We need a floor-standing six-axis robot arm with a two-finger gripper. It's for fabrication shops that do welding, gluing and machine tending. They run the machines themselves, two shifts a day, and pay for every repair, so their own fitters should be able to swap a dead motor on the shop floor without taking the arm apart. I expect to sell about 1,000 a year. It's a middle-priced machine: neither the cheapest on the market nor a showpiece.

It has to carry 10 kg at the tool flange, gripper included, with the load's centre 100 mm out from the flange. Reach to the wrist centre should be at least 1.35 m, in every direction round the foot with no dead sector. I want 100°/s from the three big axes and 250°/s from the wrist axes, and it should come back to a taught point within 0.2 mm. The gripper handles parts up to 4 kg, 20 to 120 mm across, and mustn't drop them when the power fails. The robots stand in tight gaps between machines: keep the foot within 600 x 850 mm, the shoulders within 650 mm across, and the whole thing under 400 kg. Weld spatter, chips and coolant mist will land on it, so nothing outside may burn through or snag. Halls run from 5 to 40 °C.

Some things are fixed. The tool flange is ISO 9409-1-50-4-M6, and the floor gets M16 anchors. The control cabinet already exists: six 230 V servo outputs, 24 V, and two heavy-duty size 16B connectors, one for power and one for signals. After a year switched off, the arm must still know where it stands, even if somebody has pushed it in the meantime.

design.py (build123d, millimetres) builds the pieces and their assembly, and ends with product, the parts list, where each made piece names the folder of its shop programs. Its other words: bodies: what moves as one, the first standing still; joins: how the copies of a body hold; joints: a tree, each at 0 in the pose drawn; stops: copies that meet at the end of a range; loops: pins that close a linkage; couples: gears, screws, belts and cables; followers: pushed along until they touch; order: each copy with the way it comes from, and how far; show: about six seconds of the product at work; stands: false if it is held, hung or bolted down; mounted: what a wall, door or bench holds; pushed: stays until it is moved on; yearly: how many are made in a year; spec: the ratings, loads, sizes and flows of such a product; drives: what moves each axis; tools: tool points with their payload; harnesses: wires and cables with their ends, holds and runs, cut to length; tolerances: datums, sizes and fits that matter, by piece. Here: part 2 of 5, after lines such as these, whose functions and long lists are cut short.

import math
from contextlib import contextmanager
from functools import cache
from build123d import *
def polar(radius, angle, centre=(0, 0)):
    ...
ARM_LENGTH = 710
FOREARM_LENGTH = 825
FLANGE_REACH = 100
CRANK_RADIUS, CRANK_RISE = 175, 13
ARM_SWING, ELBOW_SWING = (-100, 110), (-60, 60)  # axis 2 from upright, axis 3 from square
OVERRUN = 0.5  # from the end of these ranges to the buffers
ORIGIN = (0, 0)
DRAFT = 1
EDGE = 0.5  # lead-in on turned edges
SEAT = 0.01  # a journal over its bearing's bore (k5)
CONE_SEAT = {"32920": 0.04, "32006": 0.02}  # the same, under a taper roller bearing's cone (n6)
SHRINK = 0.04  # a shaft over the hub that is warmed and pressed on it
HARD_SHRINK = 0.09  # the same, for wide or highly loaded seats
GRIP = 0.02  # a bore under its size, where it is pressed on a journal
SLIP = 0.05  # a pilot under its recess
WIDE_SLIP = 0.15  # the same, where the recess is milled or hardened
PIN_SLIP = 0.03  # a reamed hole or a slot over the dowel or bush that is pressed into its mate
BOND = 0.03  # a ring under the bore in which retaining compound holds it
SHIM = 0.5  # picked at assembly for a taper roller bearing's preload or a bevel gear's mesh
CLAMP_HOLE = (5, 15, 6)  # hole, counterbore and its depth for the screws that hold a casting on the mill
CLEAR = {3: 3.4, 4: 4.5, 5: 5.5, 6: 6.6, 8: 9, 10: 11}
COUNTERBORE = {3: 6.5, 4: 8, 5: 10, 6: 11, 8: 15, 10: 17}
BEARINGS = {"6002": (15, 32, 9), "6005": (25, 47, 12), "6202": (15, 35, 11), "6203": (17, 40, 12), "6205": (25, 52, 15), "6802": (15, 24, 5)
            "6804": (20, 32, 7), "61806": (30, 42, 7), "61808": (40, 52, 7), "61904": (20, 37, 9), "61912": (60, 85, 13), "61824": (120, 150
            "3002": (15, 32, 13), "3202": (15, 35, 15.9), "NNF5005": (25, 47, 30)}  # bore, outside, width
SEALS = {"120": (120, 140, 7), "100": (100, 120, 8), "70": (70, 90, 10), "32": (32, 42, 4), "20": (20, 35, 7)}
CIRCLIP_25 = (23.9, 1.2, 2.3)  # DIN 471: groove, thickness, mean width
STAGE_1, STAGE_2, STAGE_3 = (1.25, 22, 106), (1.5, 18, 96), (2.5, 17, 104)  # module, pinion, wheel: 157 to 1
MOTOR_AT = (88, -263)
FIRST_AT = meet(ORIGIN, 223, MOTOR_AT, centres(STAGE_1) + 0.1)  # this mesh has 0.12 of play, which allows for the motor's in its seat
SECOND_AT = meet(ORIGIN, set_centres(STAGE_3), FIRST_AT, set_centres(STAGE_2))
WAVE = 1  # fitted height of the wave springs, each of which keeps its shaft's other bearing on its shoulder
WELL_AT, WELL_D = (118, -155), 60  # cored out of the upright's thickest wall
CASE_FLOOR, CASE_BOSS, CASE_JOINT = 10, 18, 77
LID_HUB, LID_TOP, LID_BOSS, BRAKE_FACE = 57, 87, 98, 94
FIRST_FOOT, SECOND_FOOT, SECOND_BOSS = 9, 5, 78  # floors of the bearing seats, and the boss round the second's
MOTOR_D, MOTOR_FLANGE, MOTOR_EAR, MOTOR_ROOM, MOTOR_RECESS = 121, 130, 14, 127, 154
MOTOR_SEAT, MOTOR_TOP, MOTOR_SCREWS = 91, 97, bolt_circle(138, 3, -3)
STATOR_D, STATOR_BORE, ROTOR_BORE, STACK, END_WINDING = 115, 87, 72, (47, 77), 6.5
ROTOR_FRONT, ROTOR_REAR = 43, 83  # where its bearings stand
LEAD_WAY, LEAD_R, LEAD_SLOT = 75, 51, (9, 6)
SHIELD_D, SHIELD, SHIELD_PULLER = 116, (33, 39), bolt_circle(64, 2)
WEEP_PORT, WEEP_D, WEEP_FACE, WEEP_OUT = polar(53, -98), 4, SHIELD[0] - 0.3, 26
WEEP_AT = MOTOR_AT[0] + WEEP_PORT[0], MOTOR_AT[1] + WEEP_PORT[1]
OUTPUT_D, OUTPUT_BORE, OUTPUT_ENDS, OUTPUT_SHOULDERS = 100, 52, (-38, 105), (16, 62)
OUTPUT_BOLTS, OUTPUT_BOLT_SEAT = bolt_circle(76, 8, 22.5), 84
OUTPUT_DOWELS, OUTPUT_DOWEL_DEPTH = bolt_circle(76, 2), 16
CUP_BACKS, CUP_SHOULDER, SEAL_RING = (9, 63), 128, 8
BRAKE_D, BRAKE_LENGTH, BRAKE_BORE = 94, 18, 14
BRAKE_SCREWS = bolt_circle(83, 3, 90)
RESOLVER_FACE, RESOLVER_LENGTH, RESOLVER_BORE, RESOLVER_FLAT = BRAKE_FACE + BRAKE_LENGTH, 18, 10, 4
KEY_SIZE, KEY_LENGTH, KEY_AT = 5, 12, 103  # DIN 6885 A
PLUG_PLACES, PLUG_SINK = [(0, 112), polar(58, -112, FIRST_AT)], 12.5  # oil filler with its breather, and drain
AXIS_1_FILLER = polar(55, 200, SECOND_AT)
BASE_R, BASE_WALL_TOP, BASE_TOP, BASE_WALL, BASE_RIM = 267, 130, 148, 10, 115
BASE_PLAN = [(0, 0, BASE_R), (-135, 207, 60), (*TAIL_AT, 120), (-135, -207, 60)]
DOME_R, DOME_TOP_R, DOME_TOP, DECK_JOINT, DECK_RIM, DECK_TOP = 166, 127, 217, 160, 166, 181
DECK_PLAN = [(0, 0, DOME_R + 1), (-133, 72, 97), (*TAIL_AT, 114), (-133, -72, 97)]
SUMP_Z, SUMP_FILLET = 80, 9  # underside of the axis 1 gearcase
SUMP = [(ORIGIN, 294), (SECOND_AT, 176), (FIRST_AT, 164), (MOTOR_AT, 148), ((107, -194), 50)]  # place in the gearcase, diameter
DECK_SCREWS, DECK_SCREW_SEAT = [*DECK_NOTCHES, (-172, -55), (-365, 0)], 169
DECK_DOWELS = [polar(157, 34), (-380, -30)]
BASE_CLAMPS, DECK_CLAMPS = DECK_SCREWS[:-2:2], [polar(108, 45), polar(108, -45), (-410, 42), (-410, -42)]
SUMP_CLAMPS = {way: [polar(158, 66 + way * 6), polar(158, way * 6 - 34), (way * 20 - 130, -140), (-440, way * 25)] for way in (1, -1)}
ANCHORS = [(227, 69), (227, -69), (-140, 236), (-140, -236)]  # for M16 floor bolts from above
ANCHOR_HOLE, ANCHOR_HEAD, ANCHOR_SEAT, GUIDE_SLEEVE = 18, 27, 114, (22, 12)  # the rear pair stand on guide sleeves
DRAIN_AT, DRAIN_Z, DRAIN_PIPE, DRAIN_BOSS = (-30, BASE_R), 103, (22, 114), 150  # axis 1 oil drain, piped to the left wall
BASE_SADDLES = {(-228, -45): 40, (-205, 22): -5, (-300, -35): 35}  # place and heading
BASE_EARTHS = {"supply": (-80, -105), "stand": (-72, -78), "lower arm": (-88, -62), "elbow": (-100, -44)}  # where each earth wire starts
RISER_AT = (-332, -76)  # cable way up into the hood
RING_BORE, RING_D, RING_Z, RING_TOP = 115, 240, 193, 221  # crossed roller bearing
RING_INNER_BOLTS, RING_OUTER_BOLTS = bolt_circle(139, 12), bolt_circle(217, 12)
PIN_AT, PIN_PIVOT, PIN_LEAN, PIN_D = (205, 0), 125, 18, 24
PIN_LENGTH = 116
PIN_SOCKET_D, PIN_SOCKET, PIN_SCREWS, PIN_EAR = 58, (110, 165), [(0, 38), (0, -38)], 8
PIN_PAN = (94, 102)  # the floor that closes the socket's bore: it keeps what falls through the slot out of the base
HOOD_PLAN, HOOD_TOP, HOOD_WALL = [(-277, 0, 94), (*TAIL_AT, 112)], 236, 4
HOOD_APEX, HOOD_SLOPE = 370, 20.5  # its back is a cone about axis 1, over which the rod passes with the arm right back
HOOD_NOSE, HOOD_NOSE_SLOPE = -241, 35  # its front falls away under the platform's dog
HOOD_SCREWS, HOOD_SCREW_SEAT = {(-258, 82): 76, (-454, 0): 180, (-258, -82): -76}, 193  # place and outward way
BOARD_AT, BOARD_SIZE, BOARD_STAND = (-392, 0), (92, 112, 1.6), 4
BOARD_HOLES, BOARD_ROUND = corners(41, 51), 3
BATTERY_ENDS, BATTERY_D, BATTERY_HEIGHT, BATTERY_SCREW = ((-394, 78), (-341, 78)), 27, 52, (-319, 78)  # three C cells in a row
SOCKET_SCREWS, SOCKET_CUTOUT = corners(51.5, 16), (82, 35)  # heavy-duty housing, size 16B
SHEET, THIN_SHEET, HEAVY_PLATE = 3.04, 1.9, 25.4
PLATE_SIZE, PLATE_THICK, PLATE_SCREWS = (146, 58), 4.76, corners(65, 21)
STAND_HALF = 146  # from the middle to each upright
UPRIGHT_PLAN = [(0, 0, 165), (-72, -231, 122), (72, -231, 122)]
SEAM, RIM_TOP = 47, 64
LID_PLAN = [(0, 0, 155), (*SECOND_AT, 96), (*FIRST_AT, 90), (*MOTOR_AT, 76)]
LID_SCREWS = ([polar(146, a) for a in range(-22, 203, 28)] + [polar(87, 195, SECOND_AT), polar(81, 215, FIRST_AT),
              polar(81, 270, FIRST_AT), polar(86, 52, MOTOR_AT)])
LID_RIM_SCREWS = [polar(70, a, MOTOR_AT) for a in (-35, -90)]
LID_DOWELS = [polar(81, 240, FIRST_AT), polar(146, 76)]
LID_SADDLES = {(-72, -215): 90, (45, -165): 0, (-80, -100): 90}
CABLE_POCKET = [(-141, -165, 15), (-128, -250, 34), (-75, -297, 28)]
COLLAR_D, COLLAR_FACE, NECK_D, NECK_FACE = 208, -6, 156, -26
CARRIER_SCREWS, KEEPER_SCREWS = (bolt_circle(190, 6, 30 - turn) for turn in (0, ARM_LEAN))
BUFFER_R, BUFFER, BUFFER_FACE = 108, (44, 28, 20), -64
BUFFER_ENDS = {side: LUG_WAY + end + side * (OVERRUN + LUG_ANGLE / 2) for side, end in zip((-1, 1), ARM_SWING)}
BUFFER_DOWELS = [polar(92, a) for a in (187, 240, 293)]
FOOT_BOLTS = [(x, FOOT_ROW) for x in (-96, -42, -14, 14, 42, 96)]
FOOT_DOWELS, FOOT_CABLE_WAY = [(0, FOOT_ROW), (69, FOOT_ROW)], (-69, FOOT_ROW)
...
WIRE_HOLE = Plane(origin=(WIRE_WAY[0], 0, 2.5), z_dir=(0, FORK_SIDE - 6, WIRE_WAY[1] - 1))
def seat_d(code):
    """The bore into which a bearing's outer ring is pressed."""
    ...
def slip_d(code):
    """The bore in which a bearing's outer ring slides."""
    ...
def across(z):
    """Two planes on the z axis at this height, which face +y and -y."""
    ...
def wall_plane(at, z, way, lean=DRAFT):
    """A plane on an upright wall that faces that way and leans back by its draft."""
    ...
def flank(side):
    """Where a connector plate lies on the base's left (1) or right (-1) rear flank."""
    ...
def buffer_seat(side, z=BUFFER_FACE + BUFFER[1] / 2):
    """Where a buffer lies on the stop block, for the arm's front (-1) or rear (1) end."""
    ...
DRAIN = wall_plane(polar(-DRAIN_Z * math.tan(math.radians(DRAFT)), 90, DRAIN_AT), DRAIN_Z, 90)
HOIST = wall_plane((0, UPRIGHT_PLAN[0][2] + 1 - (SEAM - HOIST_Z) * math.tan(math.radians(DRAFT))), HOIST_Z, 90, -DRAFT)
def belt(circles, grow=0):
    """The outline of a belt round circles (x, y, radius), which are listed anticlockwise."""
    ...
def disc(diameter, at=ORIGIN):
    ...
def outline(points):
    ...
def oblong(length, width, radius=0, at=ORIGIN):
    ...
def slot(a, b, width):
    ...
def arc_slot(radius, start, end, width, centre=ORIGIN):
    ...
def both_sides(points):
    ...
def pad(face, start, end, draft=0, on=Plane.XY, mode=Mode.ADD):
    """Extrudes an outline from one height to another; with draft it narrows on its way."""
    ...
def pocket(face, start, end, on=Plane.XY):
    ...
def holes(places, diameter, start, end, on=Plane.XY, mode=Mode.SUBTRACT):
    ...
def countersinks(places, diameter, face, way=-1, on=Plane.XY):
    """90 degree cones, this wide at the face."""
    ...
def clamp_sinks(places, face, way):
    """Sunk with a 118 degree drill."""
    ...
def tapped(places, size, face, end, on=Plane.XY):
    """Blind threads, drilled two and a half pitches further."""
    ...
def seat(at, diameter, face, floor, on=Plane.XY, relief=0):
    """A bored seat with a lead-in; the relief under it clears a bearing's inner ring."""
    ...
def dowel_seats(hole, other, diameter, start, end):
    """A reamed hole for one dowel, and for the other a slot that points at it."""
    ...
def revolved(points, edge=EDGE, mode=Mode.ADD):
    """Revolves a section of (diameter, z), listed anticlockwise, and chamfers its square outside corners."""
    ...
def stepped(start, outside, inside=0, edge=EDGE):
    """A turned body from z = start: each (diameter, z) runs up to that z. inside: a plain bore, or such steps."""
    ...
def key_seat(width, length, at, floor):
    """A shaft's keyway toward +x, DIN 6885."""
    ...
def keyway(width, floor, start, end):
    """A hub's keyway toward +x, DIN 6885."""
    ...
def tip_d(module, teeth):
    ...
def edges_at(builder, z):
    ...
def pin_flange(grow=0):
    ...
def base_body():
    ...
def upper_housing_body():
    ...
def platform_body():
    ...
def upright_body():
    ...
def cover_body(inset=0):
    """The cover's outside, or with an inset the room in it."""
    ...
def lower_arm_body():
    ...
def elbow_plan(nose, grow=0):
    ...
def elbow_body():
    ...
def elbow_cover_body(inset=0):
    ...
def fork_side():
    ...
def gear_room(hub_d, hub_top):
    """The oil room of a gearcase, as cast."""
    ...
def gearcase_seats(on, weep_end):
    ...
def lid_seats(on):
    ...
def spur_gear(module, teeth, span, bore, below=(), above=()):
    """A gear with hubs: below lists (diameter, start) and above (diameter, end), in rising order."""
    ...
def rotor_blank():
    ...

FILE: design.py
def make_rotor_shaft():
    """The seal's track is induction-hardened and plunge-ground. A flat gives the resolver its angle back after a change of brake."""
    end = RESOLVER_FACE + RESOLVER_LENGTH
    with BuildPart() as shaft:
        add(rotor_blank())
        key_seat(KEY_SIZE, KEY_LENGTH, KEY_AT, BRAKE_BORE / 2 - 3)
        pocket(oblong(4, 12, 0, (RESOLVER_FLAT + 2, 0)), RESOLVER_FACE, end)
        tapped([ORIGIN], 4, end, end - 9)
    return shaft.part


def motor_flange(grow=0, grow_ears=0):
    return belt([circle for at in MOTOR_SCREWS for circle in ((0, 0, MOTOR_FLANGE / 2 + grow), (*at, MOTOR_EAR / 2 + grow_ears))])


def motor_housing_blank():
    rear = ROTOR_REAR + BEARINGS["6002"][2]
    with BuildPart() as housing:
        stepped(SHIELD[0], [(MOTOR_D - 0.4, CASE_JOINT), (MOTOR_D, MOTOR_SEAT), (MOTOR_RECESS, MOTOR_TOP)],
                [(SHIELD_D, SHIELD[1]), (STATOR_D + SLIP, STACK[1]), (STATOR_D - 4, STACK[1] + END_WINDING + 1.5), (seat_d("6002"), rear),
                 (27, BRAKE_FACE), (BRAKE_D + BOND, MOTOR_TOP)])
    return housing.part


def make_motor_housing():
    """A cup for the stator; the recess in its end centres the brake, and that the resolver."""
    length, width = LEAD_SLOT
    with BuildPart() as housing:
        add(motor_housing_blank())
        pad(motor_flange(), SHIELD[0], MOTOR_TOP, mode=Mode.INTERSECT)
        holes(MOTOR_SCREWS, CLEAR[5], MOTOR_SEAT, MOTOR_TOP)
        holes(BRAKE_SCREWS, 4, STACK[1], BRAKE_FACE)
        pocket(slot((LEAD_R, -length / 2), (LEAD_R, length / 2), width), STACK[1], MOTOR_TOP, Plane(Rot(0, 0, LEAD_WAY)))
    return housing.part


def make_motor_shield():
    """Holds the rotor's front bearing, and the seal that keeps the oil out. Its two puller threads are plugged in use."""
    floor, front = SHIELD[0] + SEALS["20"][2], ROTOR_FRONT + BEARINGS["61904"][2]
    with BuildPart() as shield:
        stepped(SHIELD[0], [(SHIELD_D + HARD_SHRINK, SHIELD[1]), (48, front)], [(SEALS["20"][1], floor), (28, ROTOR_FRONT - WAVE), (slip_d("61904"), front)])
        holes([WEEP_PORT], WEEP_D, *SHIELD)
        holes(SHIELD_PULLER, 6, *SHIELD)
    return shield.part


# ======== Base

def on_axis_1(at):
    return tuple(AXIS_1.from_local_coords(at))[:2]


def sump_plan(grow=0):
    """The outside of the axis 1 gearcase under its flange."""
    rounds = [*((on_axis_1(at), diameter) for at, diameter in SUMP), ((DRAIN_AT[0], DRAIN_BOSS - 25), 50)]
    with BuildSketch() as plan:
        add([disc(diameter + 2 * (grow + SUMP_FILLET), at) for at, diameter in rounds])
        offset(amount=-SUMP_FILLET)
    return plan.face()


@cache
def base_room():
    """The hollow under the base, and the opening in which the gearcase hangs."""
    with BuildPart() as room:
        pad(belt(BASE_PLAN, -BASE_WALL - 2), -5, BASE_WALL_TOP - BASE_WALL)
        revolved([(0, 110), (2 * BASE_R - 40, 110), (2 * BASE_R - 40, 122), (2 * DOME_R, BASE_TOP - 13), (0, BASE_TOP - 13)], 0)
        pad(belt(DECK_PLAN, -BASE_WALL), 110, BASE_TOP - 12)
        pocket(sump_plan(19), BASE_RIM, BASE_TOP)
        holes(DECK_SCREWS, 26, BASE_RIM, BASE_TOP)
        holes(ANCHORS, 44, -5, BASE_TOP)
        pocket(pin_flange(7).moved(Pos(*PIN_AT)), PIN_SOCKET[0], BASE_TOP)
        pocket(disc(PIN_SOCKET_D + 16, PIN_AT), PIN_PAN[0], PIN_SOCKET[0] + 1)
        for angle in (30, 66, 123, -66, -117):  # ribs
            pocket(slot(polar(140, angle), polar(300, angle), BASE_WALL), SUMP_Z + 4, BASE_TOP)
        pad(sump_plan(3), SUMP_Z, BASE_TOP + 5)
        pad(disc(38, RISER_AT), 100, BASE_TOP + 5)
        for side in (1, -1):
            pad(oblong(112, 40, 4), -25, 0.5, on=flank(side))
    return room.part


def make_base():
    """A plain foot without bearing seats."""
    with BuildPart() as base:
        add(base_body())
        add(base_room(), mode=Mode.SUBTRACT)
        holes(DECK_SCREWS, 8, BASE_RIM + 5, BASE_TOP)
        holes(DECK_SCREWS, 6.8, SUMP_Z, BASE_TOP)
        clamp_sinks(BASE_CLAMPS, BASE_TOP, -1)
        holes(ANCHORS, ANCHOR_HOLE, 0, ANCHOR_SEAT)
        holes(ANCHORS, ANCHOR_HEAD, ANCHOR_SEAT, BASE_TOP)
        for at in ANCHORS[2:]:
            seat(at, GUIDE_SLEEVE[0], 0, GUIDE_SLEEVE[1])
        seat(PIN_AT, PIN_SOCKET_D, BASE_TOP, PIN_PAN[1])
        tapped(PIN_SCREWS, 6, BASE_TOP, BASE_TOP - 13, Plane(Pos(*PIN_AT)))
        holes([ORIGIN], DRAIN_PIPE[0] + 3, -25, 5, DRAIN)
        for side in (1, -1):
            holes(PLATE_SCREWS, 5, -14, 1, flank(side))
    return base.part


@cache
def gearcase_body():
    with BuildPart() as body:
        pad(belt(DECK_PLAN, 0.5), DECK_JOINT, BASE_TOP, DRAFT)
        pad(sump_plan(), BASE_TOP, SUMP_Z, DRAFT)
    return body.part


@cache
def gearcase_room():
    with BuildPart() as room:
        add(gear_room(151, 36).moved(AXIS_1.location))
        pad(disc(112), -10, 37, on=AXIS_1)
    return room.part


def make_gearcase():
    """Of axis 1. It hangs in the base by its flange, which the upper housing's screws clamp."""
    with BuildPart() as case:
        add(gearcase_body())
        add(gearcase_room(), mode=Mode.SUBTRACT)
        gearcase_seats(AXIS_1, -5)
        seat(ORIGIN, seat_d("32920"), 36, 13 - SHIM, AXIS_1)
        seat(ORIGIN, SEALS["100"][1], SUMP_Z, SUMP_Z + 20)
        holes(DECK_SCREWS, CLEAR[8], BASE_TOP, DECK_JOINT)
        holes(DECK_DOWELS, 8, BASE_TOP, DECK_JOINT)
        holes([RISER_AT], 30, BASE_TOP, DECK_JOINT)
        pocket(slot(*BATTERY_ENDS, BATTERY_D + 1), BASE_TOP, DECK_JOINT)
        for (way, places), face in zip(SUMP_CLAMPS.items(), (BASE_TOP, DECK_JOINT)):
            holes(places, CLAMP_HOLE[0], BASE_TOP, DECK_JOINT)
            clamp_sinks(places, face, way)
        holes([ORIGIN], 16, -DRAIN_PIPE[1] - 24, -DRAIN_PIPE[1], DRAIN)  # M16 x 1.5
        tapped([*BASE_SADDLES, *BASE_EARTHS.values()], 4, SUMP_Z, SUMP_Z + 8)
    return case.part


@cache
def upper_housing_rooms():
    with BuildPart() as rooms:
        pad(disc(192), DECK_JOINT - 5, DECK_JOINT + 17, 10)
        pad(disc(98), DECK_JOINT, RING_Z + 3, 2)
        pad(disc(RING_D - 5), DOME_TOP + 5, RING_Z + 3, 2)
        for opening in (disc(30, RISER_AT), disc(MOTOR_D - 5, on_axis_1(MOTOR_AT)), slot(*BATTERY_ENDS, BATTERY_D + 6)):
            pad(opening, DECK_JOINT - 5, DECK_TOP + 5, 3)
    return rooms.part


def make_upper_housing():
    """The lid of the axis 1 gearcase; it carries the main bearing and the motor."""
    with BuildPart() as housing:
        add(upper_housing_body())
        add(upper_housing_rooms(), mode=Mode.SUBTRACT)
        lid_seats(AXIS_1)
        seat(ORIGIN, RING_D + WIDE_SLIP, DOME_TOP, RING_Z)
        holes([ORIGIN], 190, RING_Z - 2, RING_Z)
        seat(ORIGIN, SEALS["100"][1], RING_Z - 2, RING_Z - 11)
        holes([ORIGIN], OUTPUT_D + 6, DECK_JOINT, RING_Z)
        tapped(RING_OUTER_BOLTS, 8, RING_Z, RING_Z - 18)
        holes(DECK_SCREWS, CLEAR[8], DECK_JOINT, DECK_SCREW_SEAT)
        holes(DECK_SCREWS, COUNTERBORE[8], DECK_SCREW_SEAT, DECK_TOP)
        dowel_seats(*DECK_DOWELS, 8, DECK_JOINT, DECK_JOINT + 9)
        holes(DECK_CLAMPS, CLAMP_HOLE[0], DECK_JOINT, RING_Z)
        clamp_sinks(DECK_CLAMPS, DECK_JOINT, 1)
        clamp_sinks(DECK_CLAMPS[:2], RING_Z, -1)
        holes(DECK_CLAMPS[:2], 6, DECK_JOINT, RING_Z)  # over the oil: tapped, and plugged with sealant
        tapped(HOOD_SCREWS, 5, DECK_TOP, DECK_TOP - 10)
        tapped([BATTERY_SCREW], 4, DECK_TOP, DECK_TOP - 10)
        tapped(BOARD_HOLES, 3, DECK_TOP, DECK_TOP - 10, Plane(origin=(*BOARD_AT, 0)))
        holes([AXIS_1_FILLER], 12, CASE_JOINT, LID_BOSS, AXIS_1)  # oil filler, M12 x 1.5
    return housing.part


@cache
def hood_body(inset=0):
    with BuildPart() as body:
        pad(belt(HOOD_PLAN, -inset), DECK_TOP, HOOD_TOP - inset, 2)
        fillet(edges_at(body, HOOD_TOP - inset), 25 - inset)
        apex = HOOD_APEX - inset / math.cos(math.radians(HOOD_SLOPE))
        rim = 2 * apex / math.tan(math.radians(HOOD_SLOPE))
        revolved([(0, apex), (rim, 0), (rim, apex)], 0, Mode.SUBTRACT)
        fillet(body.faces().filter_by(GeomType.CONE).sort_by(SortBy.AREA)[-1].edges(), 8 - inset)
        nose = Plane(Pos(HOOD_NOSE, 0, HOOD_TOP) * Rot(0, HOOD_NOSE_SLOPE, 0)).offset(-inset)
        split(bisect_by=nose, keep=Keep.BOTTOM)
        fillet(body.faces().filter_by(nose).edges(), 8 - inset)
        for at, way in HOOD_SCREWS.items():  # a niche over each screw
            pad(slot(at, polar(30, way, at), 17 + 2 * inset), HOOD_TOP, HOOD_SCREW_SEAT - 3 * inset, 2, mode=Mode.SUBTRACT)
    return body.part


def make_hood():
    with BuildPart() as hood:
        add(hood_body())
        add(hood_body(HOOD_WALL), mode=Mode.SUBTRACT)
        holes(HOOD_SCREWS, CLEAR[5], DECK_TOP, HOOD_SCREW_SEAT)
    return hood.part


def make_stop_pin():
    """Bears the drive's peak torque; in a crash it bends, and is changed."""
    with BuildPart() as pin:
        stepped(-15, [(PIN_D, PIN_LENGTH)], edge=1.5)
        holes([ORIGIN], 10.03, -PIN_D, PIN_D, Plane.YZ)
    return pin.part


def pin_socket_blank():
    with BuildPart() as socket:
        stepped(PIN_SOCKET[0], [(PIN_SOCKET_D - WIDE_SLIP, BASE_TOP), (2 * (PIN_SCREWS[0][1] + PIN_EAR + 1), PIN_SOCKET[1])], edge=0.8)
    return socket.part


def make_pin_socket():
    """Lifts out with its pin after two screws; the pivot is then driven out on the bench."""
    (foot, top), lean, width = PIN_SOCKET, math.radians(PIN_LEAN), PIN_D + 0.4
    end = (top - PIN_PIVOT) * math.tan(lean) + PIN_D / 2 / math.cos(lean) - width / 2
    with BuildPart() as socket:
        add(pin_socket_blank())
        pad(pin_flange(), foot, top, mode=Mode.INTERSECT)
        pocket(slot((0, -end), (0, end), width), foot, top)
        holes([(0, PIN_PIVOT)], 10, -PIN_SOCKET_D, PIN_SOCKET_D, Plane.YZ)
        holes(PIN_SCREWS, CLEAR[6], BASE_TOP, top)
        holes(PIN_SCREWS, COUNTERBORE[6], top - 7, top)
    return socket.part


def make_connector_plate():
    with BuildPart() as plate:
        pad(oblong(*PLATE_SIZE, 6), 0, PLATE_THICK)
        pocket(oblong(*SOCKET_CUTOUT, 3), 0, PLATE_THICK)
        holes(PLATE_SCREWS, CLEAR[5], 0, PLATE_THICK)
        holes(SOCKET_SCREWS, 4, 0, PLATE_THICK)
    return plate.part


def make_measuring_board():
    with BuildPart() as board:
        pad(oblong(*BOARD_SIZE[:2], BOARD_ROUND), 0, BOARD_SIZE[2])
        holes(BOARD_HOLES, 3.2, 0, BOARD_SIZE[2])
    return board.part


# ======== Stand

@cache
def platform_room():
    with BuildPart() as room:
        pad(both_sides(PLATFORM_ROOM), PLATFORM_WALL - STAND_HALF, STAND_HALF - PLATFORM_WALL, on=Plane.XZ)
        pad(disc(OUTPUT_BORE - 2), RING_TOP - 10, PLATFORM_FLOOR)
    return room.part


def make_platform():
    with BuildPart() as platform:
        add(platform_body())
        stepped(RING_TOP - 4, [(RING_BORE - SLIP, RING_TOP + 1)])
        add(platform_room(), mode=Mode.SUBTRACT)
        seat(ORIGIN, OUTPUT_D, RING_TOP - 4, RING_TOP)
        holes(OUTPUT_BOLTS, 10, RING_TOP, PLATFORM_FLOOR)
        holes(OUTPUT_DOWELS, 12, RING_TOP, RING_TOP + OUTPUT_DOWEL_DEPTH)
        holes(RING_INNER_BOLTS, CLEAR[8], RING_TOP, PLATFORM_FLOOR)
        holes(RING_INNER_BOLTS, COUNTERBORE[8], PLATFORM_FLOOR - 1, PLATFORM_FLOOR)
        tapped(PLATFORM_SCREWS, 4, PLATFORM_TOP, PLATFORM_TOP - 9)
        tapped([*PLATFORM_SADDLES, PLATFORM_EARTH], 4, PLATFORM_FLOOR, PLATFORM_FLOOR - 8)
        for side in (Plane(GEARCASES[2]), Plane(GEARCASES[3])):
            holes(FOOT_BOLTS, CLEAR[10], -PLATFORM_WALL, 0, side)
            holes(FOOT_DOWELS, 8, -15, 0, side)
            holes([FOOT_CABLE_WAY], 22, -PLATFORM_WALL, 0, side)
    return platform.part

def make_deck_plate():
    with BuildPart() as plate:
        pad(oblong(2 * PLATFORM_SECTION[2][0], 2 * STAND_HALF - 2, 4), 0, SHEET)
        holes(PLATFORM_SCREWS, CLEAR[4], 0, SHEET)
        countersinks(PLATFORM_SCREWS, 8.96, SHEET)
    return plate.part


@cache
def upright_rooms():
    with BuildPart() as rooms:
        add(gear_room(204, OUTPUT_SHOULDERS[0]))
        holes(FOOT_BOLTS[-1:], 20, CASE_FLOOR, WEEP_FACE - 2)
        pad(disc(CUP_SHOULDER - 6), NECK_FACE, CASE_BOSS)
        pad(disc(WELL_D, WELL_AT), CASE_FLOOR, CASE_JOINT + 5)
        pad(belt(CABLE_POCKET), CASE_FLOOR + 4, CASE_JOINT + 5)
    return rooms.part


def make_upright():
    """Gearcase of axis 2, and turned half round that of axis 3."""
    with BuildPart() as upright:
        add(upright_body())
        add(upright_rooms(), mode=Mode.SUBTRACT)
        gearcase_seats(Plane.XY, WEEP_OUT - 3)
        holes([(WEEP_AT[0], WEEP_OUT)], WEEP_D - 1, -WEEP_AT[1], 50 - WEEP_AT[1], Plane.XZ)
        seat(ORIGIN, seat_d("32920"), NECK_FACE, CUP_BACKS[0])
        holes([ORIGIN], CUP_SHOULDER, CUP_BACKS[0], CASE_BOSS)
        tapped(LID_SCREWS, 8, CASE_JOINT, CASE_JOINT - 15)
        tapped(LID_RIM_SCREWS, 5, CASE_JOINT, CASE_JOINT - 13)
        holes(LID_DOWELS, 8, CASE_JOINT - 12, CASE_JOINT)
        tapped(CARRIER_SCREWS, 8, COLLAR_FACE, COLLAR_FACE + 17)
        holes(BUFFER_DOWELS, 12, COLLAR_FACE, COLLAR_FACE + OUTPUT_DOWEL_DEPTH)
        holes(CARRIER_SCREWS, CLAMP_HOLE[0], 0, OUTPUT_SHOULDERS[0])  # shut by their screws, set in sealant
        tapped(FOOT_BOLTS, 10, 0, 21)
        holes(FOOT_DOWELS, 8 + PIN_SLIP, 0, 11)
        holes([FOOT_CABLE_WAY], 22, 0, RIM_TOP)
        tapped([ORIGIN], 10, 0, -17, HOIST)
        for place in cover_screw_places():
            tapped([ORIGIN], 5, 0, -18, Plane(place))
    return upright.part


@cache
def lid_body():
    with BuildPart() as body:
        pad(belt(LID_PLAN), CASE_JOINT, LID_TOP, 3)
        pad(disc(160), CASE_JOINT, CASE_JOINT - 2.5)
        pad(disc(160), CASE_JOINT - 2.5, LID_HUB, 3)
        for at, diameter in ((ORIGIN, 160), (SECOND_AT, SECOND_BOSS), (FIRST_AT, 62)):
            pad(disc(diameter, at), LID_TOP, LID_BOSS, 10)
        pad(motor_flange(3, -1).moved(Pos(*MOTOR_AT)), LID_TOP, MOTOR_SEAT, 3)
        for at in PLUG_PLACES:
            pad(disc(26, at), LID_TOP, LID_TOP + 3, 10)
        for at, diameter, low in ((ORIGIN, CUP_SHOULDER - 6, LID_HUB), (MOTOR_AT, MOTOR_D - 6, CASE_JOINT - 5)):
            for face in (low, LID_BOSS):
                pad(disc(diameter, at), CASE_JOINT - 2.5, face, -2, mode=Mode.SUBTRACT)
    return body.part


def make_gearcase_lid():
    with BuildPart() as lid:
        add(lid_body())
        lid_seats(Plane.XY)
        seat(ORIGIN, seat_d("32920"), LID_BOSS, CUP_BACKS[1])
        holes([ORIGIN], CUP_SHOULDER, LID_HUB, CUP_BACKS[1])
        holes([SECOND_AT], tip_d(STAGE_2[0], STAGE_2[2]) + 3, LID_HUB, CASE_JOINT)
        holes(LID_RIM_SCREWS, CLEAR[5], CASE_JOINT, LID_TOP)
        holes(LID_RIM_SCREWS, COUNTERBORE[5], LID_TOP - 4, MOTOR_SEAT)
        holes(LID_SCREWS, CLEAR[8], CASE_JOINT, LID_TOP)
        holes(LID_SCREWS, COUNTERBORE[8], LID_TOP - 2, LID_TOP)
        dowel_seats(*LID_DOWELS, 8, CASE_JOINT, LID_TOP)
        holes(PLUG_PLACES, 12, CASE_JOINT, LID_TOP + 3)  # M12 x 1.5
        holes(PLUG_PLACES, PLUG_SINK, CASE_JOINT, CASE_JOINT + CLAMP_HOLE[2])
        tapped(LID_SADDLES, 4, LID_TOP, LID_TOP - 6.5)
    return lid.part


def cover_screw_places():
    return [wall_plane(polar(-0.2, way, (x, y)), COVER_SCREW_Z, way, 0).location for x, y, way in COVER_SCREWS]


def cover_lip(width):
    with BuildPart() as lip:
        pad(belt(UPRIGHT_PLAN, -2), SEAM, RIM_TOP + 1)
        pocket(belt(UPRIGHT_PLAN, -width), SEAM, RIM_TOP + 1)
    return lip.part


def make_cover():
    with BuildPart() as cover:
        add(cover_body())
        add(cover_body(COVER_WALL), mode=Mode.SUBTRACT)
        add(cover_lip(COVER_LIP))
        split(bisect_by=Plane.XY.offset(SEAM + 1), keep=Keep.TOP)
        for place in cover_screw_places():
            holes([ORIGIN], CLEAR[5], -6, 1, Plane(place))
            countersinks([ORIGIN], 12.2, 0.5, on=Plane(place))
    return cover.part


def ring_groove(diameter, start, end):
    revolved([(diameter, start), (diameter + 4, start), (diameter + 4, end), (diameter, end)], 0, Mode.SUBTRACT)


def make_carrier():
    """Holds the lower arm's support bearing. It comes with the arm, and its screws are drawn once the left upright stands."""
    face = SUPPORT_Y - STAND_HALF
    with BuildPart() as carrier:
        stepped(face - CARRIER_NOSE, [(120 + SEAT, face + 16), (129, NECK_FACE - 10), (170, COLLAR_FACE - 12), (COLLAR_D, COLLAR_FACE)],
                [(OUTPUT_D + 6, NECK_FACE - 2), (NECK_D + 2, COLLAR_FACE)], 1)
        ring_groove(CARRIER_GROOVE, face - SNAP_RING - 0.1, face)
        holes(CARRIER_SCREWS, CLEAR[8], COLLAR_FACE - 12, COLLAR_FACE)
        holes(CARRIER_SCREWS, COUNTERBORE[8], COLLAR_FACE - 12, COLLAR_FACE - 5.5)
    return carrier.part


def make_bearing_keeper():
    """With the carrier's snap ring it ties the two uprights together at the shoulder."""
    with BuildPart() as keeper:
        pad(disc(KEEPER_D), 0, SHEET)
        holes([ORIGIN], 143, 0, SHEET)
        holes(KEEPER_SCREWS, CLEAR[5], 0, SHEET)
    return keeper.part


def buffer_ring_body():
    with BuildPart() as body:
        pad(disc(2 * BUFFER_R + BUFFER[0] + 6), COLLAR_FACE, BUFFER_FACE, DRAFT)
        for side in BUFFER_ENDS:
            split(bisect_by=buffer_seat(side), keep=Keep.BOTTOM)
        pad(disc(COLLAR_D + 2), COLLAR_FACE, NECK_FACE, DRAFT)
        pad(disc(NECK_D + 4), COLLAR_FACE, BUFFER_FACE, -DRAFT, mode=Mode.SUBTRACT)
    return body.part


def make_buffer_ring():
    """Screwed and dowelled to the right upright's collar, in one with the block that carries the axis 2 buffers."""
    with BuildPart() as ring:
        add(buffer_ring_body())
        holes(BUFFER_DOWELS, 12 + PIN_SLIP, COLLAR_FACE - OUTPUT_DOWEL_DEPTH, COLLAR_FACE)
        holes(CARRIER_SCREWS, CLEAR[8], BUFFER_FACE, COLLAR_FACE)
        holes(CARRIER_SCREWS, COUNTERBORE[8], BUFFER_FACE, NECK_FACE + 9)
    return ring.part


# ======== Lower arm, crank and rod

def hatch_places():
    return [Pos(ARM_WEB, along, across) * Plane(origin=(0, 0, 0), x_dir=(0, 1, 0), z_dir=(-1, 0, 0)).location for along, across in HATCHES]


def tie_bridge(frame):
    """A cast loop on a wall, to which the harnesses are tied; the frame lies in its bar, with y away from the wall."""
    bar, height = BRIDGE_BAR, BRIDGE_HEIGHT + 2
    loop = oblong(44, height, 4, (0, (bar - height) / 2)) - oblong(44 - 2 * bar, height, 3, (0, -(bar + height) / 2))
    pocket(loop.face(), -bar / 2, bar / 2, Plane(frame))


def arm_bridges():
    return [Plane(origin=(x, y, wall - BRIDGE_HEIGHT + BRIDGE_BAR / 2), x_dir=(0, 1, 0), z_dir=(-1, 0, 0)).location for x, y, wall in ARM_BRIDGES]


def elbow_bridge(side):
    bar = ELBOW_HALF - ELBOW_WALL - BRIDGE_HEIGHT + BRIDGE_BAR / 2
    return Plane(origin=(ELBOW_BRIDGE[0], -side * bar, ELBOW_BRIDGE[1]), x_dir=(0, 0, -side), z_dir=(1, 0, 0)).location


@cache
def lower_arm_room():
    half = ARM_HALF - ARM_WALL
    with BuildPart() as room:
        pad(outline(ARM_ROOM), -half, half)
        pad(disc(2 * (ARM_ROOT_R - ARM_WALL - 1)), -half, half)
        pad(outline([(ARM_WEB, -120), (ARM_WEB, 520), (-130, 520), (-130, -120)]), -half, half)
        for side, end, thick, length in zip(CRANK_FLANKS, ELBOW_SWING, (22, 36), (54, 70)):  # cross walls that the crank's buffers meet
            way, distance, middle = CRANK_FLANKS[side]
            wall = Plane(Rot(0, 0, 180 - CRANK_RISE + end + side * OVERRUN + way) * Pos(distance + CRANK_PAD[2], 0))
            along = -side * (middle + (length - CRANK_PAD[0]) / 2)
            pad(oblong(30, length, 0, (-15, along)), -half, half, on=wall)
            pocket(oblong(thick, length, 0, (thick / 2, along)), -half, half, wall)
        for way in (1, -1):
            holes([ORIGIN], 176, way * ARM_GAP, way * half)
        pad(outline(NECK_ROOM), ARM_WALL - NECK_HALF, NECK_HALF - ARM_WALL)
        pad(outline([(76, 630), (76, 664), (95, 664), (95, 780), (-70, 780), (-70, 630)]), -HUB_GAP, HUB_GAP)
        for bridge in arm_bridges():
            tie_bridge(bridge)
        pocket(slot(ORIGIN, (0, half), 14), -5, 0, ARM_EARTH)  # the earth screw's boss runs out to the side wall, so that the core draws
        for place in hatch_places():
            pad(oblong(52, 50, 10), -12, 1, on=Plane(place))
        pad(disc(OUTPUT_BORE - 4), 0, ARM_BOSS + 1)
        pad(disc(138), -ARM_HALF - 3, 0)
    return room.part


def make_lower_arm():
    """Solution-treated and aged to T6 at the foundry."""
    with BuildPart() as arm:
        add(lower_arm_body())
        add(lower_arm_room(), mode=Mode.SUBTRACT)
        seat(ORIGIN, OUTPUT_D, ARM_BOSS + 4, ARM_BOSS)
        tapped(OUTPUT_BOLTS, 10, ARM_BOSS, ARM_BOSS - 22)
        holes(OUTPUT_DOWELS, 12, ARM_BOSS - OUTPUT_DOWEL_DEPTH, ARM_BOSS)
        holes([*ARM_CLAMPS, NECK_CLAMP], CLEAR[6], -NECK_HALF, ARM_BOSS)
        clamp_sinks(ARM_CLAMPS, ARM_BOSS, -1)
        seat(ORIGIN, seat_d("61824"), -ARM_HALF, -SUPPORT_Y, relief=SUPPORT_Y - ARM_GAP + EDGE)
        tapped(KEEPER_SCREWS, 5, -ARM_HALF, ARM_WALL - ARM_HALF)
        seat((0, ARM_LENGTH), PIVOT_SEATS[1], NECK_HALF, 0)
        seat((0, ARM_LENGTH), PIVOT_SEATS[-1], -NECK_HALF, 0)
        for place in hatch_places():
            holes(HATCH_SCREWS, 4, -ARM_WALL, 0, Plane(place))
        tapped([ORIGIN], 4, 0, -7.8, ARM_EARTH)
        holes(ARM_MOUNTS, 8, -ARM_HALF, ARM_WALL - ARM_HALF)
    return arm.part


def make_hatch():
    with BuildPart() as hatch:
        pad(oblong(*HATCH_SIZE, 7), 0, THIN_SHEET)
        holes(HATCH_SCREWS, CLEAR[4], 0, THIN_SHEET)
    return hatch.part


@cache
def crank_body():
    with BuildSketch() as web:
        add(belt([(0, CRANK_EYE_R, 0), (*polar(CRANK_HUB_R, CRANK_FLANKS[-1][0]), 0), (CRANK_RADIUS, 0, CRANK_EYE_R)]))
        Circle(CRANK_HUB_R)
        fillet(web.vertices().sort_by_distance((CRANK_HUB_R, CRANK_EYE_R, 0))[0], 6)
    with BuildPart() as body:
        pad(web.face(), CRANK_FACE, CRANK_BACK, DRAFT)
        pad(disc(OUTPUT_D + 1), CRANK_BACK, -ARM_BOSS, DRAFT)
    return body.part


def make_crank():
    with BuildPart() as crank:
        add(crank_body())
        stepped(-ARM_BOSS - 3, [(OUTPUT_BORE - WIDE_SLIP, -ARM_BOSS + 1)])
        holes([ORIGIN], 42, -ARM_BOSS - 3, CRANK_FACE)
        tapped(OUTPUT_BOLTS, 10, -ARM_BOSS, 22 - ARM_BOSS)
        holes(OUTPUT_DOWELS, 12, -ARM_BOSS, OUTPUT_DOWEL_DEPTH - ARM_BOSS)
        seat((CRANK_RADIUS, 0), ROD_PIN_D, CRANK_BACK, CRANK_FACE)
    return crank.part


def make_crank_pin():
    low, high = ROD_BEARING
    with BuildPart() as pin:
        stepped(CRANK_BACK - 3, [(ROD_PIN_D + 4, CRANK_BACK), (ROD_PIN_D + CRANK_PIN_FIT, low), (25 + SEAT, high + 4)])
        ring_groove(CIRCLIP_25[0], high, high + 1.3)  # DIN 471
    return pin.part


def make_rod_pin():
    with BuildPart() as pin:
        stepped(ROD_LUG[0] - 5, [(25 + SEAT, ROD_BEARING[1]), (30, CHEEK_GAP), (32 + SHRINK, ELBOW_HALF - 6)])
        ring_groove(CIRCLIP_25[0], ROD_LUG[0] - 2.3, ROD_LUG[0] - 1)  # DIN 471
    return pin.part


def make_rod():
    """Set back from its pins to clear the elbow's hub. With the elbow folded, the drive's peak puts 23.5 kN and 150 MPa into it."""
    half = ROD_WIDTH / 2
    with BuildSketch() as side:
        add([slot((-ROD_SET_BACK, 20), (-ROD_SET_BACK, ARM_LENGTH - 20), ROD_DEPTH)])
        for end, way in ((0, 1), (ARM_LENGTH, -1)):
            add(belt([(0, end, ROD_EYE_R), (-ROD_SET_BACK, end + way * 95, ROD_DEPTH / 2 - 1)]))
            add(oblong(12, 24, 3, (ROD_EYE_R - 5.5, end)))  # flat for the vise
    with BuildPart() as rod:
        pad(side.face(), -half, half)
        for end in (0, ARM_LENGTH):
            holes([(0, end)], ROD_RECESS, ROD_LAND - half, half)
            seat((0, end), seat_d("NNF5005") - GRIP, ROD_LAND - half, -half)
    return rod.part


# ======== Elbow

@cache
def elbow_rooms():
    """The room for the motors, and the gap between the cheeks."""
    with BuildPart() as inside:
        pad(elbow_plan(NOSE_HIGH, -ELBOW_WALL), ELBOW_FLOOR, ELBOW_TOP + 5)
        side = [(MOTOR_PLATE[1], -91), (75, -91), (128, 8), (240, 8), (240, 110), (ELBOW_REAR, 110), (ELBOW_REAR, 72), (MOTOR_PLATE[1], 72)]
        pad(outline(side), -ELBOW_HALF, ELBOW_HALF, on=Plane.XZ, mode=Mode.INTERSECT)
        holes([ORIGIN], DRUM_BORE + 16, ELBOW_REAR, MOTOR_PLATE[1], Plane.YZ)
        holes(TOP_SCREWS, 16, ELBOW_TOP - 18, ELBOW_TOP + 5)
        pad(disc(TUBE_D - 18), 60, 232, on=Plane.YZ)
        pad(disc(76), 232, SNOUT_END + 5, on=Plane.YZ)
        pad(disc(DRUM_BORE - 6), ELBOW_REAR - 5, MOTOR_PLATE[1] - 2, on=Plane.YZ)
        pad(disc(130), MOTOR_PLATE[0], 0, on=Plane.YZ)
        pad(oblong(*ELBOW_CABLE_WAY), ELBOW_FLOOR, ELBOW_FLOOR + 10)
        for side in (1, -1):
            tie_bridge(elbow_bridge(side))
        pocket(slot(ELBOW_EARTH[:2], (250, 0), 18), ELBOW_EARTH[2] - 14, ELBOW_EARTH[2])
    with BuildPart() as gap:
        side = [(-215, -240), (170, -240), (170, -24), (121, -24), (80, ELBOW_FLOOR), (-215, ELBOW_FLOOR)]
        pad(outline(side), -CHEEK_GAP, CHEEK_GAP, on=Plane.XZ)
        holes([ORIGIN], TUBE_D, 60, SNOUT_END, Plane.YZ)
        pad(slot(ROD_PIN_AT, (-200, ROD_PIN_AT[1]), 2 * ROD_EYE_R + 6), ROD_LUG[1], CHEEK_GAP, on=Plane.XZ)
        pocket(slot(ROD_PIN_AT, (ROD_PIN_AT[0], -80), 46), *ROD_LUG, Plane.XZ)  # inner lug of the rod pin
    return inside.part, gap.part


def make_elbow_housing():
    with BuildPart() as housing:
        add(elbow_body())
        for room in elbow_rooms():
            add(room, mode=Mode.SUBTRACT)
        seat(ORIGIN, DRUM_BORE, ELBOW_REAR, MOTOR_PLATE[1], Plane.YZ)
        tapped(MOTOR_PLATE_SCREWS, 5, MOTOR_PLATE[1], MOTOR_PLATE[1] + 13, Plane.YZ)
        tapped(REAR_CAP_SCREWS, 4, ELBOW_REAR, ELBOW_REAR + 11, Plane.YZ)
        seat(ORIGIN, SEALS["70"][1], SNOUT_END, SNOUT_END - 11, Plane.YZ)
        seat(ORIGIN, slip_d("61912"), SNOUT_END - 11, NOSE_BEARING - NOSE_FLOAT, Plane.YZ)
        tapped(TOP_SCREWS, 5, ELBOW_TOP, ELBOW_TOP - 12)
        for way in (1, -1):
            seat(ELBOW_AT, seat_d("32006"), way * ELBOW_HALF, 0, Plane.XZ)
            tapped(ELBOW_CAP_SCREWS, 5, way * ELBOW_HALF, way * (ELBOW_HALF - 13), Plane(RIGHT * Pos(*ELBOW_AT)))
        seat(ROD_PIN_AT, 32, ELBOW_HALF, ROD_Y, Plane.XZ)
        holes([ROD_PIN_AT], 25, 0, ROD_Y, Plane.XZ)
        holes(ELBOW_MOUNTS, 8, -ELBOW_HALF, -CHEEK_GAP, Plane.XZ)
        holes([ELBOW_SADDLE], 4, ELBOW_FLOOR, ELBOW_FLOOR + 9)
        tapped([ELBOW_EARTH[:2]], 4, ELBOW_EARTH[2], ELBOW_EARTH[2] - 8)
    return housing.part


@cache
def elbow_cover_room():
    with BuildPart() as room:
        add(elbow_cover_body(5))
        for at in TOP_SCREWS:
            pad(disc(21, at), ELBOW_CROWN, ELBOW_TOP, 3, mode=Mode.SUBTRACT)
    return room.part


def make_elbow_cover():
    with BuildPart() as cover:
        add(elbow_cover_body())
        add(elbow_cover_room(), mode=Mode.SUBTRACT)
        holes(TOP_SCREWS, CLEAR[5], ELBOW_TOP, ELBOW_CROWN)
        holes(TOP_SCREWS, COUNTERBORE[5], ELBOW_TOP + 6, ELBOW_CROWN)
    return cover.part


def make_pivot():
    """One shaft through both lugs of the arm, pressed in from the right. The rod's 23.5 kN press the near bore's edge with 38 MPa, the fit with 53."""
    journal, collar, end = 30 + CONE_SEAT["32006"], PIVOT_COLLAR - SEALING_RING, PIVOT_COLLAR + 17
    with BuildPart() as pivot:
        stepped(-end, [(journal, -collar), (PIVOT_SEATS[-1] + PIVOT_FIT, HUB_GAP), (PIVOT_SEATS[1] + PIVOT_FIT, NECK_HALF), (44, collar), (journal, end)])
    return pivot.part


def make_elbow_cap():
    """Its spigot preloads the elbow's taper roller bearing."""
    top = ELBOW_HALF + ELBOW_CAP_HEIGHT
    with BuildPart() as cap:
        stepped(PIVOT_COLLAR + 17 + SHIM, [(seat_d("32006") - SLIP, ELBOW_HALF), (ELBOW_CAP_D, top)], [(48, ELBOW_HALF), (0, top)], 1)
        holes(ELBOW_CAP_SCREWS, CLEAR[5], ELBOW_HALF, top)
        holes(ELBOW_CAP_SCREWS, COUNTERBORE[5], top - 5, top)
    return cap.part


def make_motor_plate():
    rear, front = MOTOR_PLATE
    with BuildPart() as plate:
        stepped(rear, [(DRUM_BORE - WIDE_SLIP, front)], [(seat_d("61808"), REAR_BEARING + 7), (48, front)])
        holes([ORIGIN], PLATE_GROOVE, REAR_BEARING - SHIM - SNAP_RING, REAR_BEARING - SHIM + 0.1)
        holes(WRIST_MOTORS.values(), SERVO_PILOT + SERVO_FLOAT, rear, front)
        for axis, at in WRIST_MOTORS.items():
            on = Plane(Pos(*at))
            holes(SERVO_SCREWS[axis], CLEAR[4], rear, front, on)
            holes(SERVO_SCREWS[axis], COUNTERBORE[4], rear, rear + 5, on)
        holes(MOTOR_PLATE_SCREWS, CLEAR[5], rear, front)
        holes([MOTOR_PLATE_WAY], GROMMET[0], rear, front)
    return plate.part


def make_rear_cap():
    back = ELBOW_REAR - REAR_CAP_DEPTH
    with BuildPart() as cap:
        stepped(back, [(DRUM_D, ELBOW_REAR), (DRUM_BORE - WIDE_SLIP, ELBOW_REAR + 3)], [(0, back + 4), (DRUM_BORE - 8, ELBOW_REAR + 3)])
        holes(REAR_CAP_SCREWS, CLEAR[4], back, ELBOW_REAR)
        holes(REAR_CAP_SCREWS, COUNTERBORE[4], back, back + 5)
        for at in REAR_CAP_BLANKS:
            pocket(oblong(BLANK_SIZE, BLANK_SIZE, 3.5, at), back, back + 1)
    return cap.part


# ======== Forearm

def wrist_pinion(axis):
    """Slides on the motor's keyed shaft, where retaining compound holds it."""
    with BuildPart() as pinion:
        add(spur_gear(*WRIST_STAGE[:2], WRIST_GEARS[axis], SERVO_SHAFT, above=[(19, MOTOR_PLATE[1] - 4)]))
        keyway(SERVO_KEY, SERVO_KEYWAY, WRIST_GEARS[axis][0], MOTOR_PLATE[1])
    return pinion.part


def make_axis_4_pinion():
    return wrist_pinion(4)


def make_axis_5_pinion():
    return wrist_pinion(5)


def make_axis_6_pinion():
    return wrist_pinion(6)


def wrist_wheel(axis, bore, below=(), above=()):
    """With the wrist at zero, the holes of the three wheels stand in line over the motors' inner screws: a pin through them finds that zero."""
    with BuildPart() as wheel:
        add(spur_gear(WRIST_STAGE[0], WRIST_STAGE[2], WRIST_GEARS[axis], bore, below, above))
        holes(KEY_HOLES, KEY_HOLE_D, *WRIST_GEARS[axis])
    return wheel.part


def make_axis_4_wheel():
    return wrist_wheel(4, HOLLOW_D - HOLLOW_GRIP, above=[(43.6, REAR_BEARING - SHIM)])


def make_axis_5_wheel():
    """Its hub holds the rear bearing of the roll tube."""
    rear = WRIST_GEARS[5][0]
    return wrist_wheel(5, [(seat_d("6802"), rear - 1), (TILT_TUBE[0] - TILT_GRIP, HOLLOW_ENDS[0])], [(34, rear - 6)], [(23.6, HOLLOW_ENDS[0])])


def make_axis_6_wheel():
    return wrist_wheel(6, ROLL_TUBE[0] - GRIP, above=[(17.6, WRIST_GEARS[5][0] - 6)])


def make_hollow_shaft():
    (rear, front), wheel = HOLLOW_ENDS, WRIST_GEARS[4][0]
    with BuildPart() as shaft:
        stepped(rear - HOLLOW_TAIL, [(HOLLOW_D + SEAT, REAR_BEARING + 7 + SHIM), (44.45, NOSE_BEARING - 5), (42 + SHRINK, front)],
                [(32.3, rear + TUBE_SPACER - 1), (seat_d("6804"), rear + TUBE_SPACER + 7), (HOLLOW_BORE, front)])
        ring_groove(HOLLOW_GROOVE, wheel - SNAP_RING - 0.1, wheel)
    return shaft.part


def cross_pin_holes(z):
    for plane in across(z):
        holes([ORIGIN], 6, 42, TUBE_D, plane)


def make_forearm_hub():
    front = SNOUT_END + 1 + HUB_SEAT_LENGTH
    with BuildPart() as hub:
        stepped(NOSE_BEARING - 5, [(60 + SEAT, NOSE_BEARING + 13), (67, NOSE_BEARING + 15), (70, SNOUT_END + 1),
                                   (TUBE_SEAT + HARD_SHRINK, front)], [(42, HOLLOW_ENDS[1] - 10), (86, front)])
        cross_pin_holes(TUBE_PINS[0])
    return hub.part


def make_forearm_tube():
    rear, front = SNOUT_END + 1, FOREARM_LENGTH + FORK_REAR
    with BuildPart() as tube:
        stepped(rear, [(TUBE_D, front)], [(TUBE_SEAT, rear + HUB_SEAT_LENGTH), (TUBE_BORE, front - TUBE_SEAT_LENGTH), (TUBE_SEAT, front)], 0.2)
        for z in TUBE_PINS:
            cross_pin_holes(z)
    return tube.part


def make_tube_end():
    with BuildPart() as end:
        stepped(FORK_REAR - TUBE_SEAT_LENGTH, [(TUBE_SEAT + HARD_SHRINK, FORK_REAR)], [(28, FORK_REAR - 7), (seat_d("6804"), FORK_REAR)])
        holes(FORK_SCREWS, 8, FORK_REAR - TUBE_SEAT_LENGTH, FORK_REAR)
        holes(FORK_DOWELS, 6, FORK_REAR - 11, FORK_REAR)
        cross_pin_holes(TUBE_PINS[1] - FOREARM_LENGTH)
    return end.part


def drive_tube(size, start, end, rear=TUBE_JOURNAL):
    """Ground to a press fit at its ends, and relieved between them."""
    (outside, bore), end = size, FOREARM_LENGTH + end
    with BuildPart() as tube:
        stepped(start, [(outside + SEAT, start + rear), (outside - SLIP, end - TUBE_JOURNAL), (outside + SEAT, end)], bore, 0)
    return tube.part


def make_tilt_tube():
    return drive_tube(TILT_TUBE, WRIST_GEARS[5][0], PAIR_GEARS[5][1] + 1, TUBE_JOURNAL + TUBE_SPACER)


def make_roll_tube():
    return drive_tube(ROLL_TUBE, WRIST_GEARS[6][0], PAIR_GEARS[6][1])


def make_guide_tube():
    """Stands still in the roll tube, and leads the gripper's wires."""
    with BuildPart() as tube:
        stepped(GUIDE_ENDS[0], [(GUIDE_TUBE[0], GUIDE_ENDS[1])], GUIDE_TUBE[1], 0)
    return tube.part


# ======== Wrist

def make_tilt_gear():
    """Its hub holds the front bearing of the roll tube."""
    front = PAIR_GEARS[6][0] - 1
    return spur_gear(*WRIST_PAIR[:2], PAIR_GEARS[5], [(TILT_TUBE[0] - TILT_GRIP, front - 5), (seat_d("6802"), front)], [(23.6, FORK_REAR)], [(32, front)])


def make_pair_gear():
    return spur_gear(*WRIST_PAIR[:2], PAIR_GEARS[6], ROLL_TUBE[0] - GRIP, [(17.6, PAIR_GEARS[6][0] - 1)])


def make_pinion_shaft():
    """The bevel pinion's shank is pressed into its nose, ahead of the front bearing."""
    with BuildPart() as shaft:
        stepped(PAIR_GEARS[5][0], [(15 + SEAT, PINION_SPACER[0]), (15 - SLIP, PINION_SPACER[1]), (15 + SEAT, PINION_NOSE), (19, PINION_BACK)],
                [(0, PINION_BACK - 11.5), (10, PINION_BACK)])
    return shaft.part

def make_bearing_plate():
    """Clamps the outer rings of both pinion shafts' rear bearings."""
    with BuildPart() as plate:
        pad(slot(*PINIONS, SPUR_POCKET - 0.6), 0, THIN_SHEET)
        holes(PINIONS, 29, 0, THIN_SHEET)
        holes([ORIGIN], 13, 0, THIN_SHEET)
        holes(RETAINER_SCREWS, CLEAR[4], 0, THIN_SHEET)
    return plate.part


def make_fork():
    cheek = FORK_HALF - 13
    with BuildPart() as fork:
        pad(fork_side(), -FORK_SIDE, FORK_SIDE, on=Plane.XZ)
        for way in (1, -1):
            pocket(oblong(400, 2 * cheek, 8.5, (FORK_ROOT + 200, 0)), way * (FORK_R + 0.5), way * TUBE_D)
            pocket(oblong(400, 2 * FORK_GAP, 6.5, (FORK_ROOT + 200, 0)), way * 29, way * TUBE_D)
        pocket(oblong(200, 2 * FORK_GAP, 8.5, (FORK_THROAT + 100, 0)), -TUBE_D, TUBE_D)
        for side, code in ((Plane(RIGHT), "61808"), (Plane(LEFT), "61806")):
            holes([ORIGIN], BEVEL_ROOM, PRONG_FLOOR, FORK_SIDE, side)
            seat(ORIGIN, seat_d(code), PRONG_FLOOR, PRONG_FLOOR - 7, side, relief=4)
        pocket(slot(*PINIONS, SPUR_POCKET), FORK_REAR, SPUR_FLOOR, Plane.YZ)  # the forearm tube shuts it
        for at in PINIONS:
            seat(at, slip_d("6202"), SPUR_FLOOR, PINION_SPACER[0] - SHIM, Plane.YZ)
            holes([at], slip_d("3002"), SPUR_FLOOR, PINION_NOSE + 0.5, Plane.YZ)
            holes([at], PINION_HOLE, PINION_NOSE, -25.5, Plane.YZ)
        for way in (1, -1):
            tapped(FORK_COVER_SCREWS, 4, way * FORK_SIDE, way * (FORK_SIDE - 9), Plane.XZ)
        tapped(RETAINER_SCREWS, 4, SPUR_FLOOR, SPUR_FLOOR + 10, Plane.YZ)
        holes(FORK_DOWELS, 6 + PIN_SLIP, FORK_REAR, FORK_REAR + 11, Plane.YZ)
        holes(FORK_SCREWS, CLEAR[8], FORK_REAR, FORK_ROOT + 1, Plane.YZ)
        holes([ORIGIN], 9.6, SPUR_FLOOR, WIRE_WAY[0] + 6, Plane.YZ)
        pocket(slot(WIRE_WAY, *WIRE_CHANNEL[:2]), -FORK_SIDE, WIRE_CHANNEL[2] - FORK_SIDE, Plane.XZ)
        holes([ORIGIN], 8, 0, 72, WIRE_HOLE)
        with Locations(WIRE_HOLE.location * OVER):
            Cone(4, 0.1, 2.3, align=(Align.CENTER, Align.CENTER, Align.MIN), mode=Mode.SUBTRACT)
    return fork.part


def make_wrist_cover():
    with BuildPart() as cover:
        pad(fork_side(), 0, FORK_COVER)
        holes(FORK_COVER_SCREWS, CLEAR[4], 0, FORK_COVER)
        countersinks(FORK_COVER_SCREWS, 8.96, FORK_COVER)
    return cover.part


def make_tilt_housing():
    with BuildSketch() as neck:
        add([belt([(0, 0, TILT_R), (HEAD[0], -TILT_R, 0), (HEAD[0], TILT_R, 0)]), oblong(4, 2 * TILT_R + 14.2, 0, (HEAD[0] + 2, 0))])
        fillet([v for v in neck.vertices() if math.dist((v.X, abs(v.Y)), (HEAD[0], TILT_R)) < 0.01], 7)
    with BuildPart() as housing:
        pad(neck.face(), -TILT_HALF, TILT_HALF, on=Plane.XZ)
        pad(disc(HEAD_D), *HEAD, on=Plane.YZ)
        seat(ORIGIN, seat_d("6005"), HEAD[1], HEAD[1] - 12, Plane.YZ, relief=2)
        seat(ORIGIN, slip_d("6203"), HEAD[1] - 14, SLEEVE_WINDOW[0], Plane.YZ)
        seat(ORIGIN, SLEEVE_D - GRIP, TILT_HALF, SLEEVE_FOOT, Plane(RIGHT))
        for way in (1, -1):
            holes([(0, -SLEEVE_SCREW)], CLEAR[5], 0, way * TILT_R)
            countersinks([(0, -SLEEVE_SCREW)], 11.2, way * TILT_R, -way)
        seat(ORIGIN, TRUNNION_D, TILT_HALF, TRUNNION_FOOT, Plane(LEFT))
        holes([ORIGIN], 7, 0, TILT_HALF, Plane(LEFT))
        holes([ORIGIN], SLIP_RING[0] + 0.1, -SLIP_RING[1] / 2, SLEEVE_WINDOW[0], Plane.YZ)
        holes([(SLIP_RING[0] / 2, 0)], 9, -3.5, SLEEVE_WINDOW[0], Plane.YZ)  # passes its leads
        holes([SLIP_RING_SCREW], 4, 0, TILT_R)
        tapped(TRUNNION_SCREWS, 4, TRUNNION_FOOT, 12, Plane(LEFT))
        holes(TRUNNION_DOWELS, 5, 12, TRUNNION_FOOT, Plane(LEFT))
        holes(HEAD_SCREWS, CLEAR[3], *HEAD, Plane.YZ)
    return housing.part


def make_tilt_trunnion():
    with BuildPart() as trunnion:
        stepped(TRUNNION_FOOT, [(TRUNNION_D + SEAT, PRONG_FLOOR + SHIM), (34, BEVEL_BACK - 6), (12 - SLIP, BEVEL_BACK - 1)], 7)
        holes(TRUNNION_SCREWS, CLEAR[4], TRUNNION_FOOT, BEVEL_BACK)
        holes(TRUNNION_DOWELS, 5, TRUNNION_FOOT, BEVEL_BACK)
    return trunnion.part


def wire_drum_blank():
    with BuildPart() as drum:
        stepped(BEVEL_BACK - 12, [(7 + SLIP, BEVEL_BACK), (WIRE_DRUM[0], BEVEL_BACK + WIRE_DRUM[1])], 5)
    return drum.part


def make_wire_drum():
    """Lines the trunnion's bore and turns with the heads of its screws; the wires are potted in its groove, which leads them out along its rim."""
    top = BEVEL_BACK + WIRE_DRUM[1]
    with BuildPart() as drum:
        add(wire_drum_blank())
        holes(TRUNNION_SCREWS, 7.5, BEVEL_BACK, top)
        pocket(arc_slot(WIRE_BEND, WIRE_EXIT - 20, WIRE_EXIT + 180, WIRE_GROOVE, polar(WIRE_BEND, WIRE_EXIT)), top - 5, top)
    return drum.part


def make_roll_trunnion():
    """Reaches past the mitre pinion into the tilt housing, where two screws hold it, with a window toward the mitre gear."""
    with BuildPart() as trunnion:
        stepped(SLEEVE_FOOT, [(SLEEVE_D + SEAT, PRONG_FLOOR + SHIM), (44, 39)], [(seat_d("3202"), CROSS_BEARING[1]), (30, 39)], 0.3)
        pocket(oblong(20, 50, 0, (SLEEVE_WINDOW[0] + 10, 0)), SLEEVE_FOOT, SLEEVE_WINDOW[1])
        for plane in across(SLEEVE_SCREW):
            holes([ORIGIN], 5, 0, SLEEVE_D, plane)
    return trunnion.part


def make_bearing_cap():
    with BuildPart() as cap:
        stepped(HEAD[1], [(HEAD_D, HEAD[1] + 5)], SEALS["32"][1])
        holes(HEAD_SCREWS, 3, HEAD[1], HEAD[1] + 5)
    return cap.part


def make_flange_shaft():
    """Tool flange ISO 9409-1-50-4-M6, in one with its hollow shaft."""
    back, clip = FLANGE_REACH - 8, HEAD[1] - 12
    with BuildPart() as shaft:
        stepped(MITRE_FRONT, [(MITRE_BORE + SEAT, MITRE_HUB), (17 + SEAT, MITRE_HUB + 12), (22, clip - 5), (25 + SEAT, HEAD[1]),
                              (SEALS["32"][0], back - 1), (FLANGE_COLLAR, back), (FLANGE_D, FLANGE_REACH)],
                [(7, FLANGE_REACH - FLANGE_RECESS_DEPTH), (FLANGE_RECESS, FLANGE_REACH)])
        ring_groove(CIRCLIP_25[0], clip - 1.3, clip)  # DIN 471
        key_seat(*MITRE_KEY, MITRE_KEY_AT, MITRE_KEYWAY[0])
        holes(FLANGE_SCREWS + [FLANGE_DOWEL], 6, back, FLANGE_REACH)
    return shaft.part


# ======== Gripper

def hand_screw_places():
    return [turn * Pos(*at, HAND_HIGH - 0.8) for turn in (Pos(), OVER) for at in HAND_SCREWS]


WORM_FACE = Pos(*WORM_AT, FRAME_DECK) * Rot(0, 0, 90)


def make_adapter_plate():
    """Stays on the tool flange (ISO 9409-1-50-4-M6); the gripper comes off it by four screws from behind."""
    with BuildPart() as plate:
        pad(oblong(84, 108, 8), 0, ADAPTER)
        pad(disc(FLANGE_RECESS - SLIP), -4, 0)
        chamfer(edges_at(plate, -4), EDGE)
        holes(FLANGE_SCREWS, CLEAR[6], 0, ADAPTER)
        countersinks(FLANGE_SCREWS, 13.44, ADAPTER)
        holes([FLANGE_DOWEL, *ADAPTER_DOWELS], 6, 0, ADAPTER)
        holes(ADAPTER_SCREWS, CLEAR[5], 0, ADAPTER)
        holes([ORIGIN], GROMMET[0], -4, ADAPTER)
    return plate.part
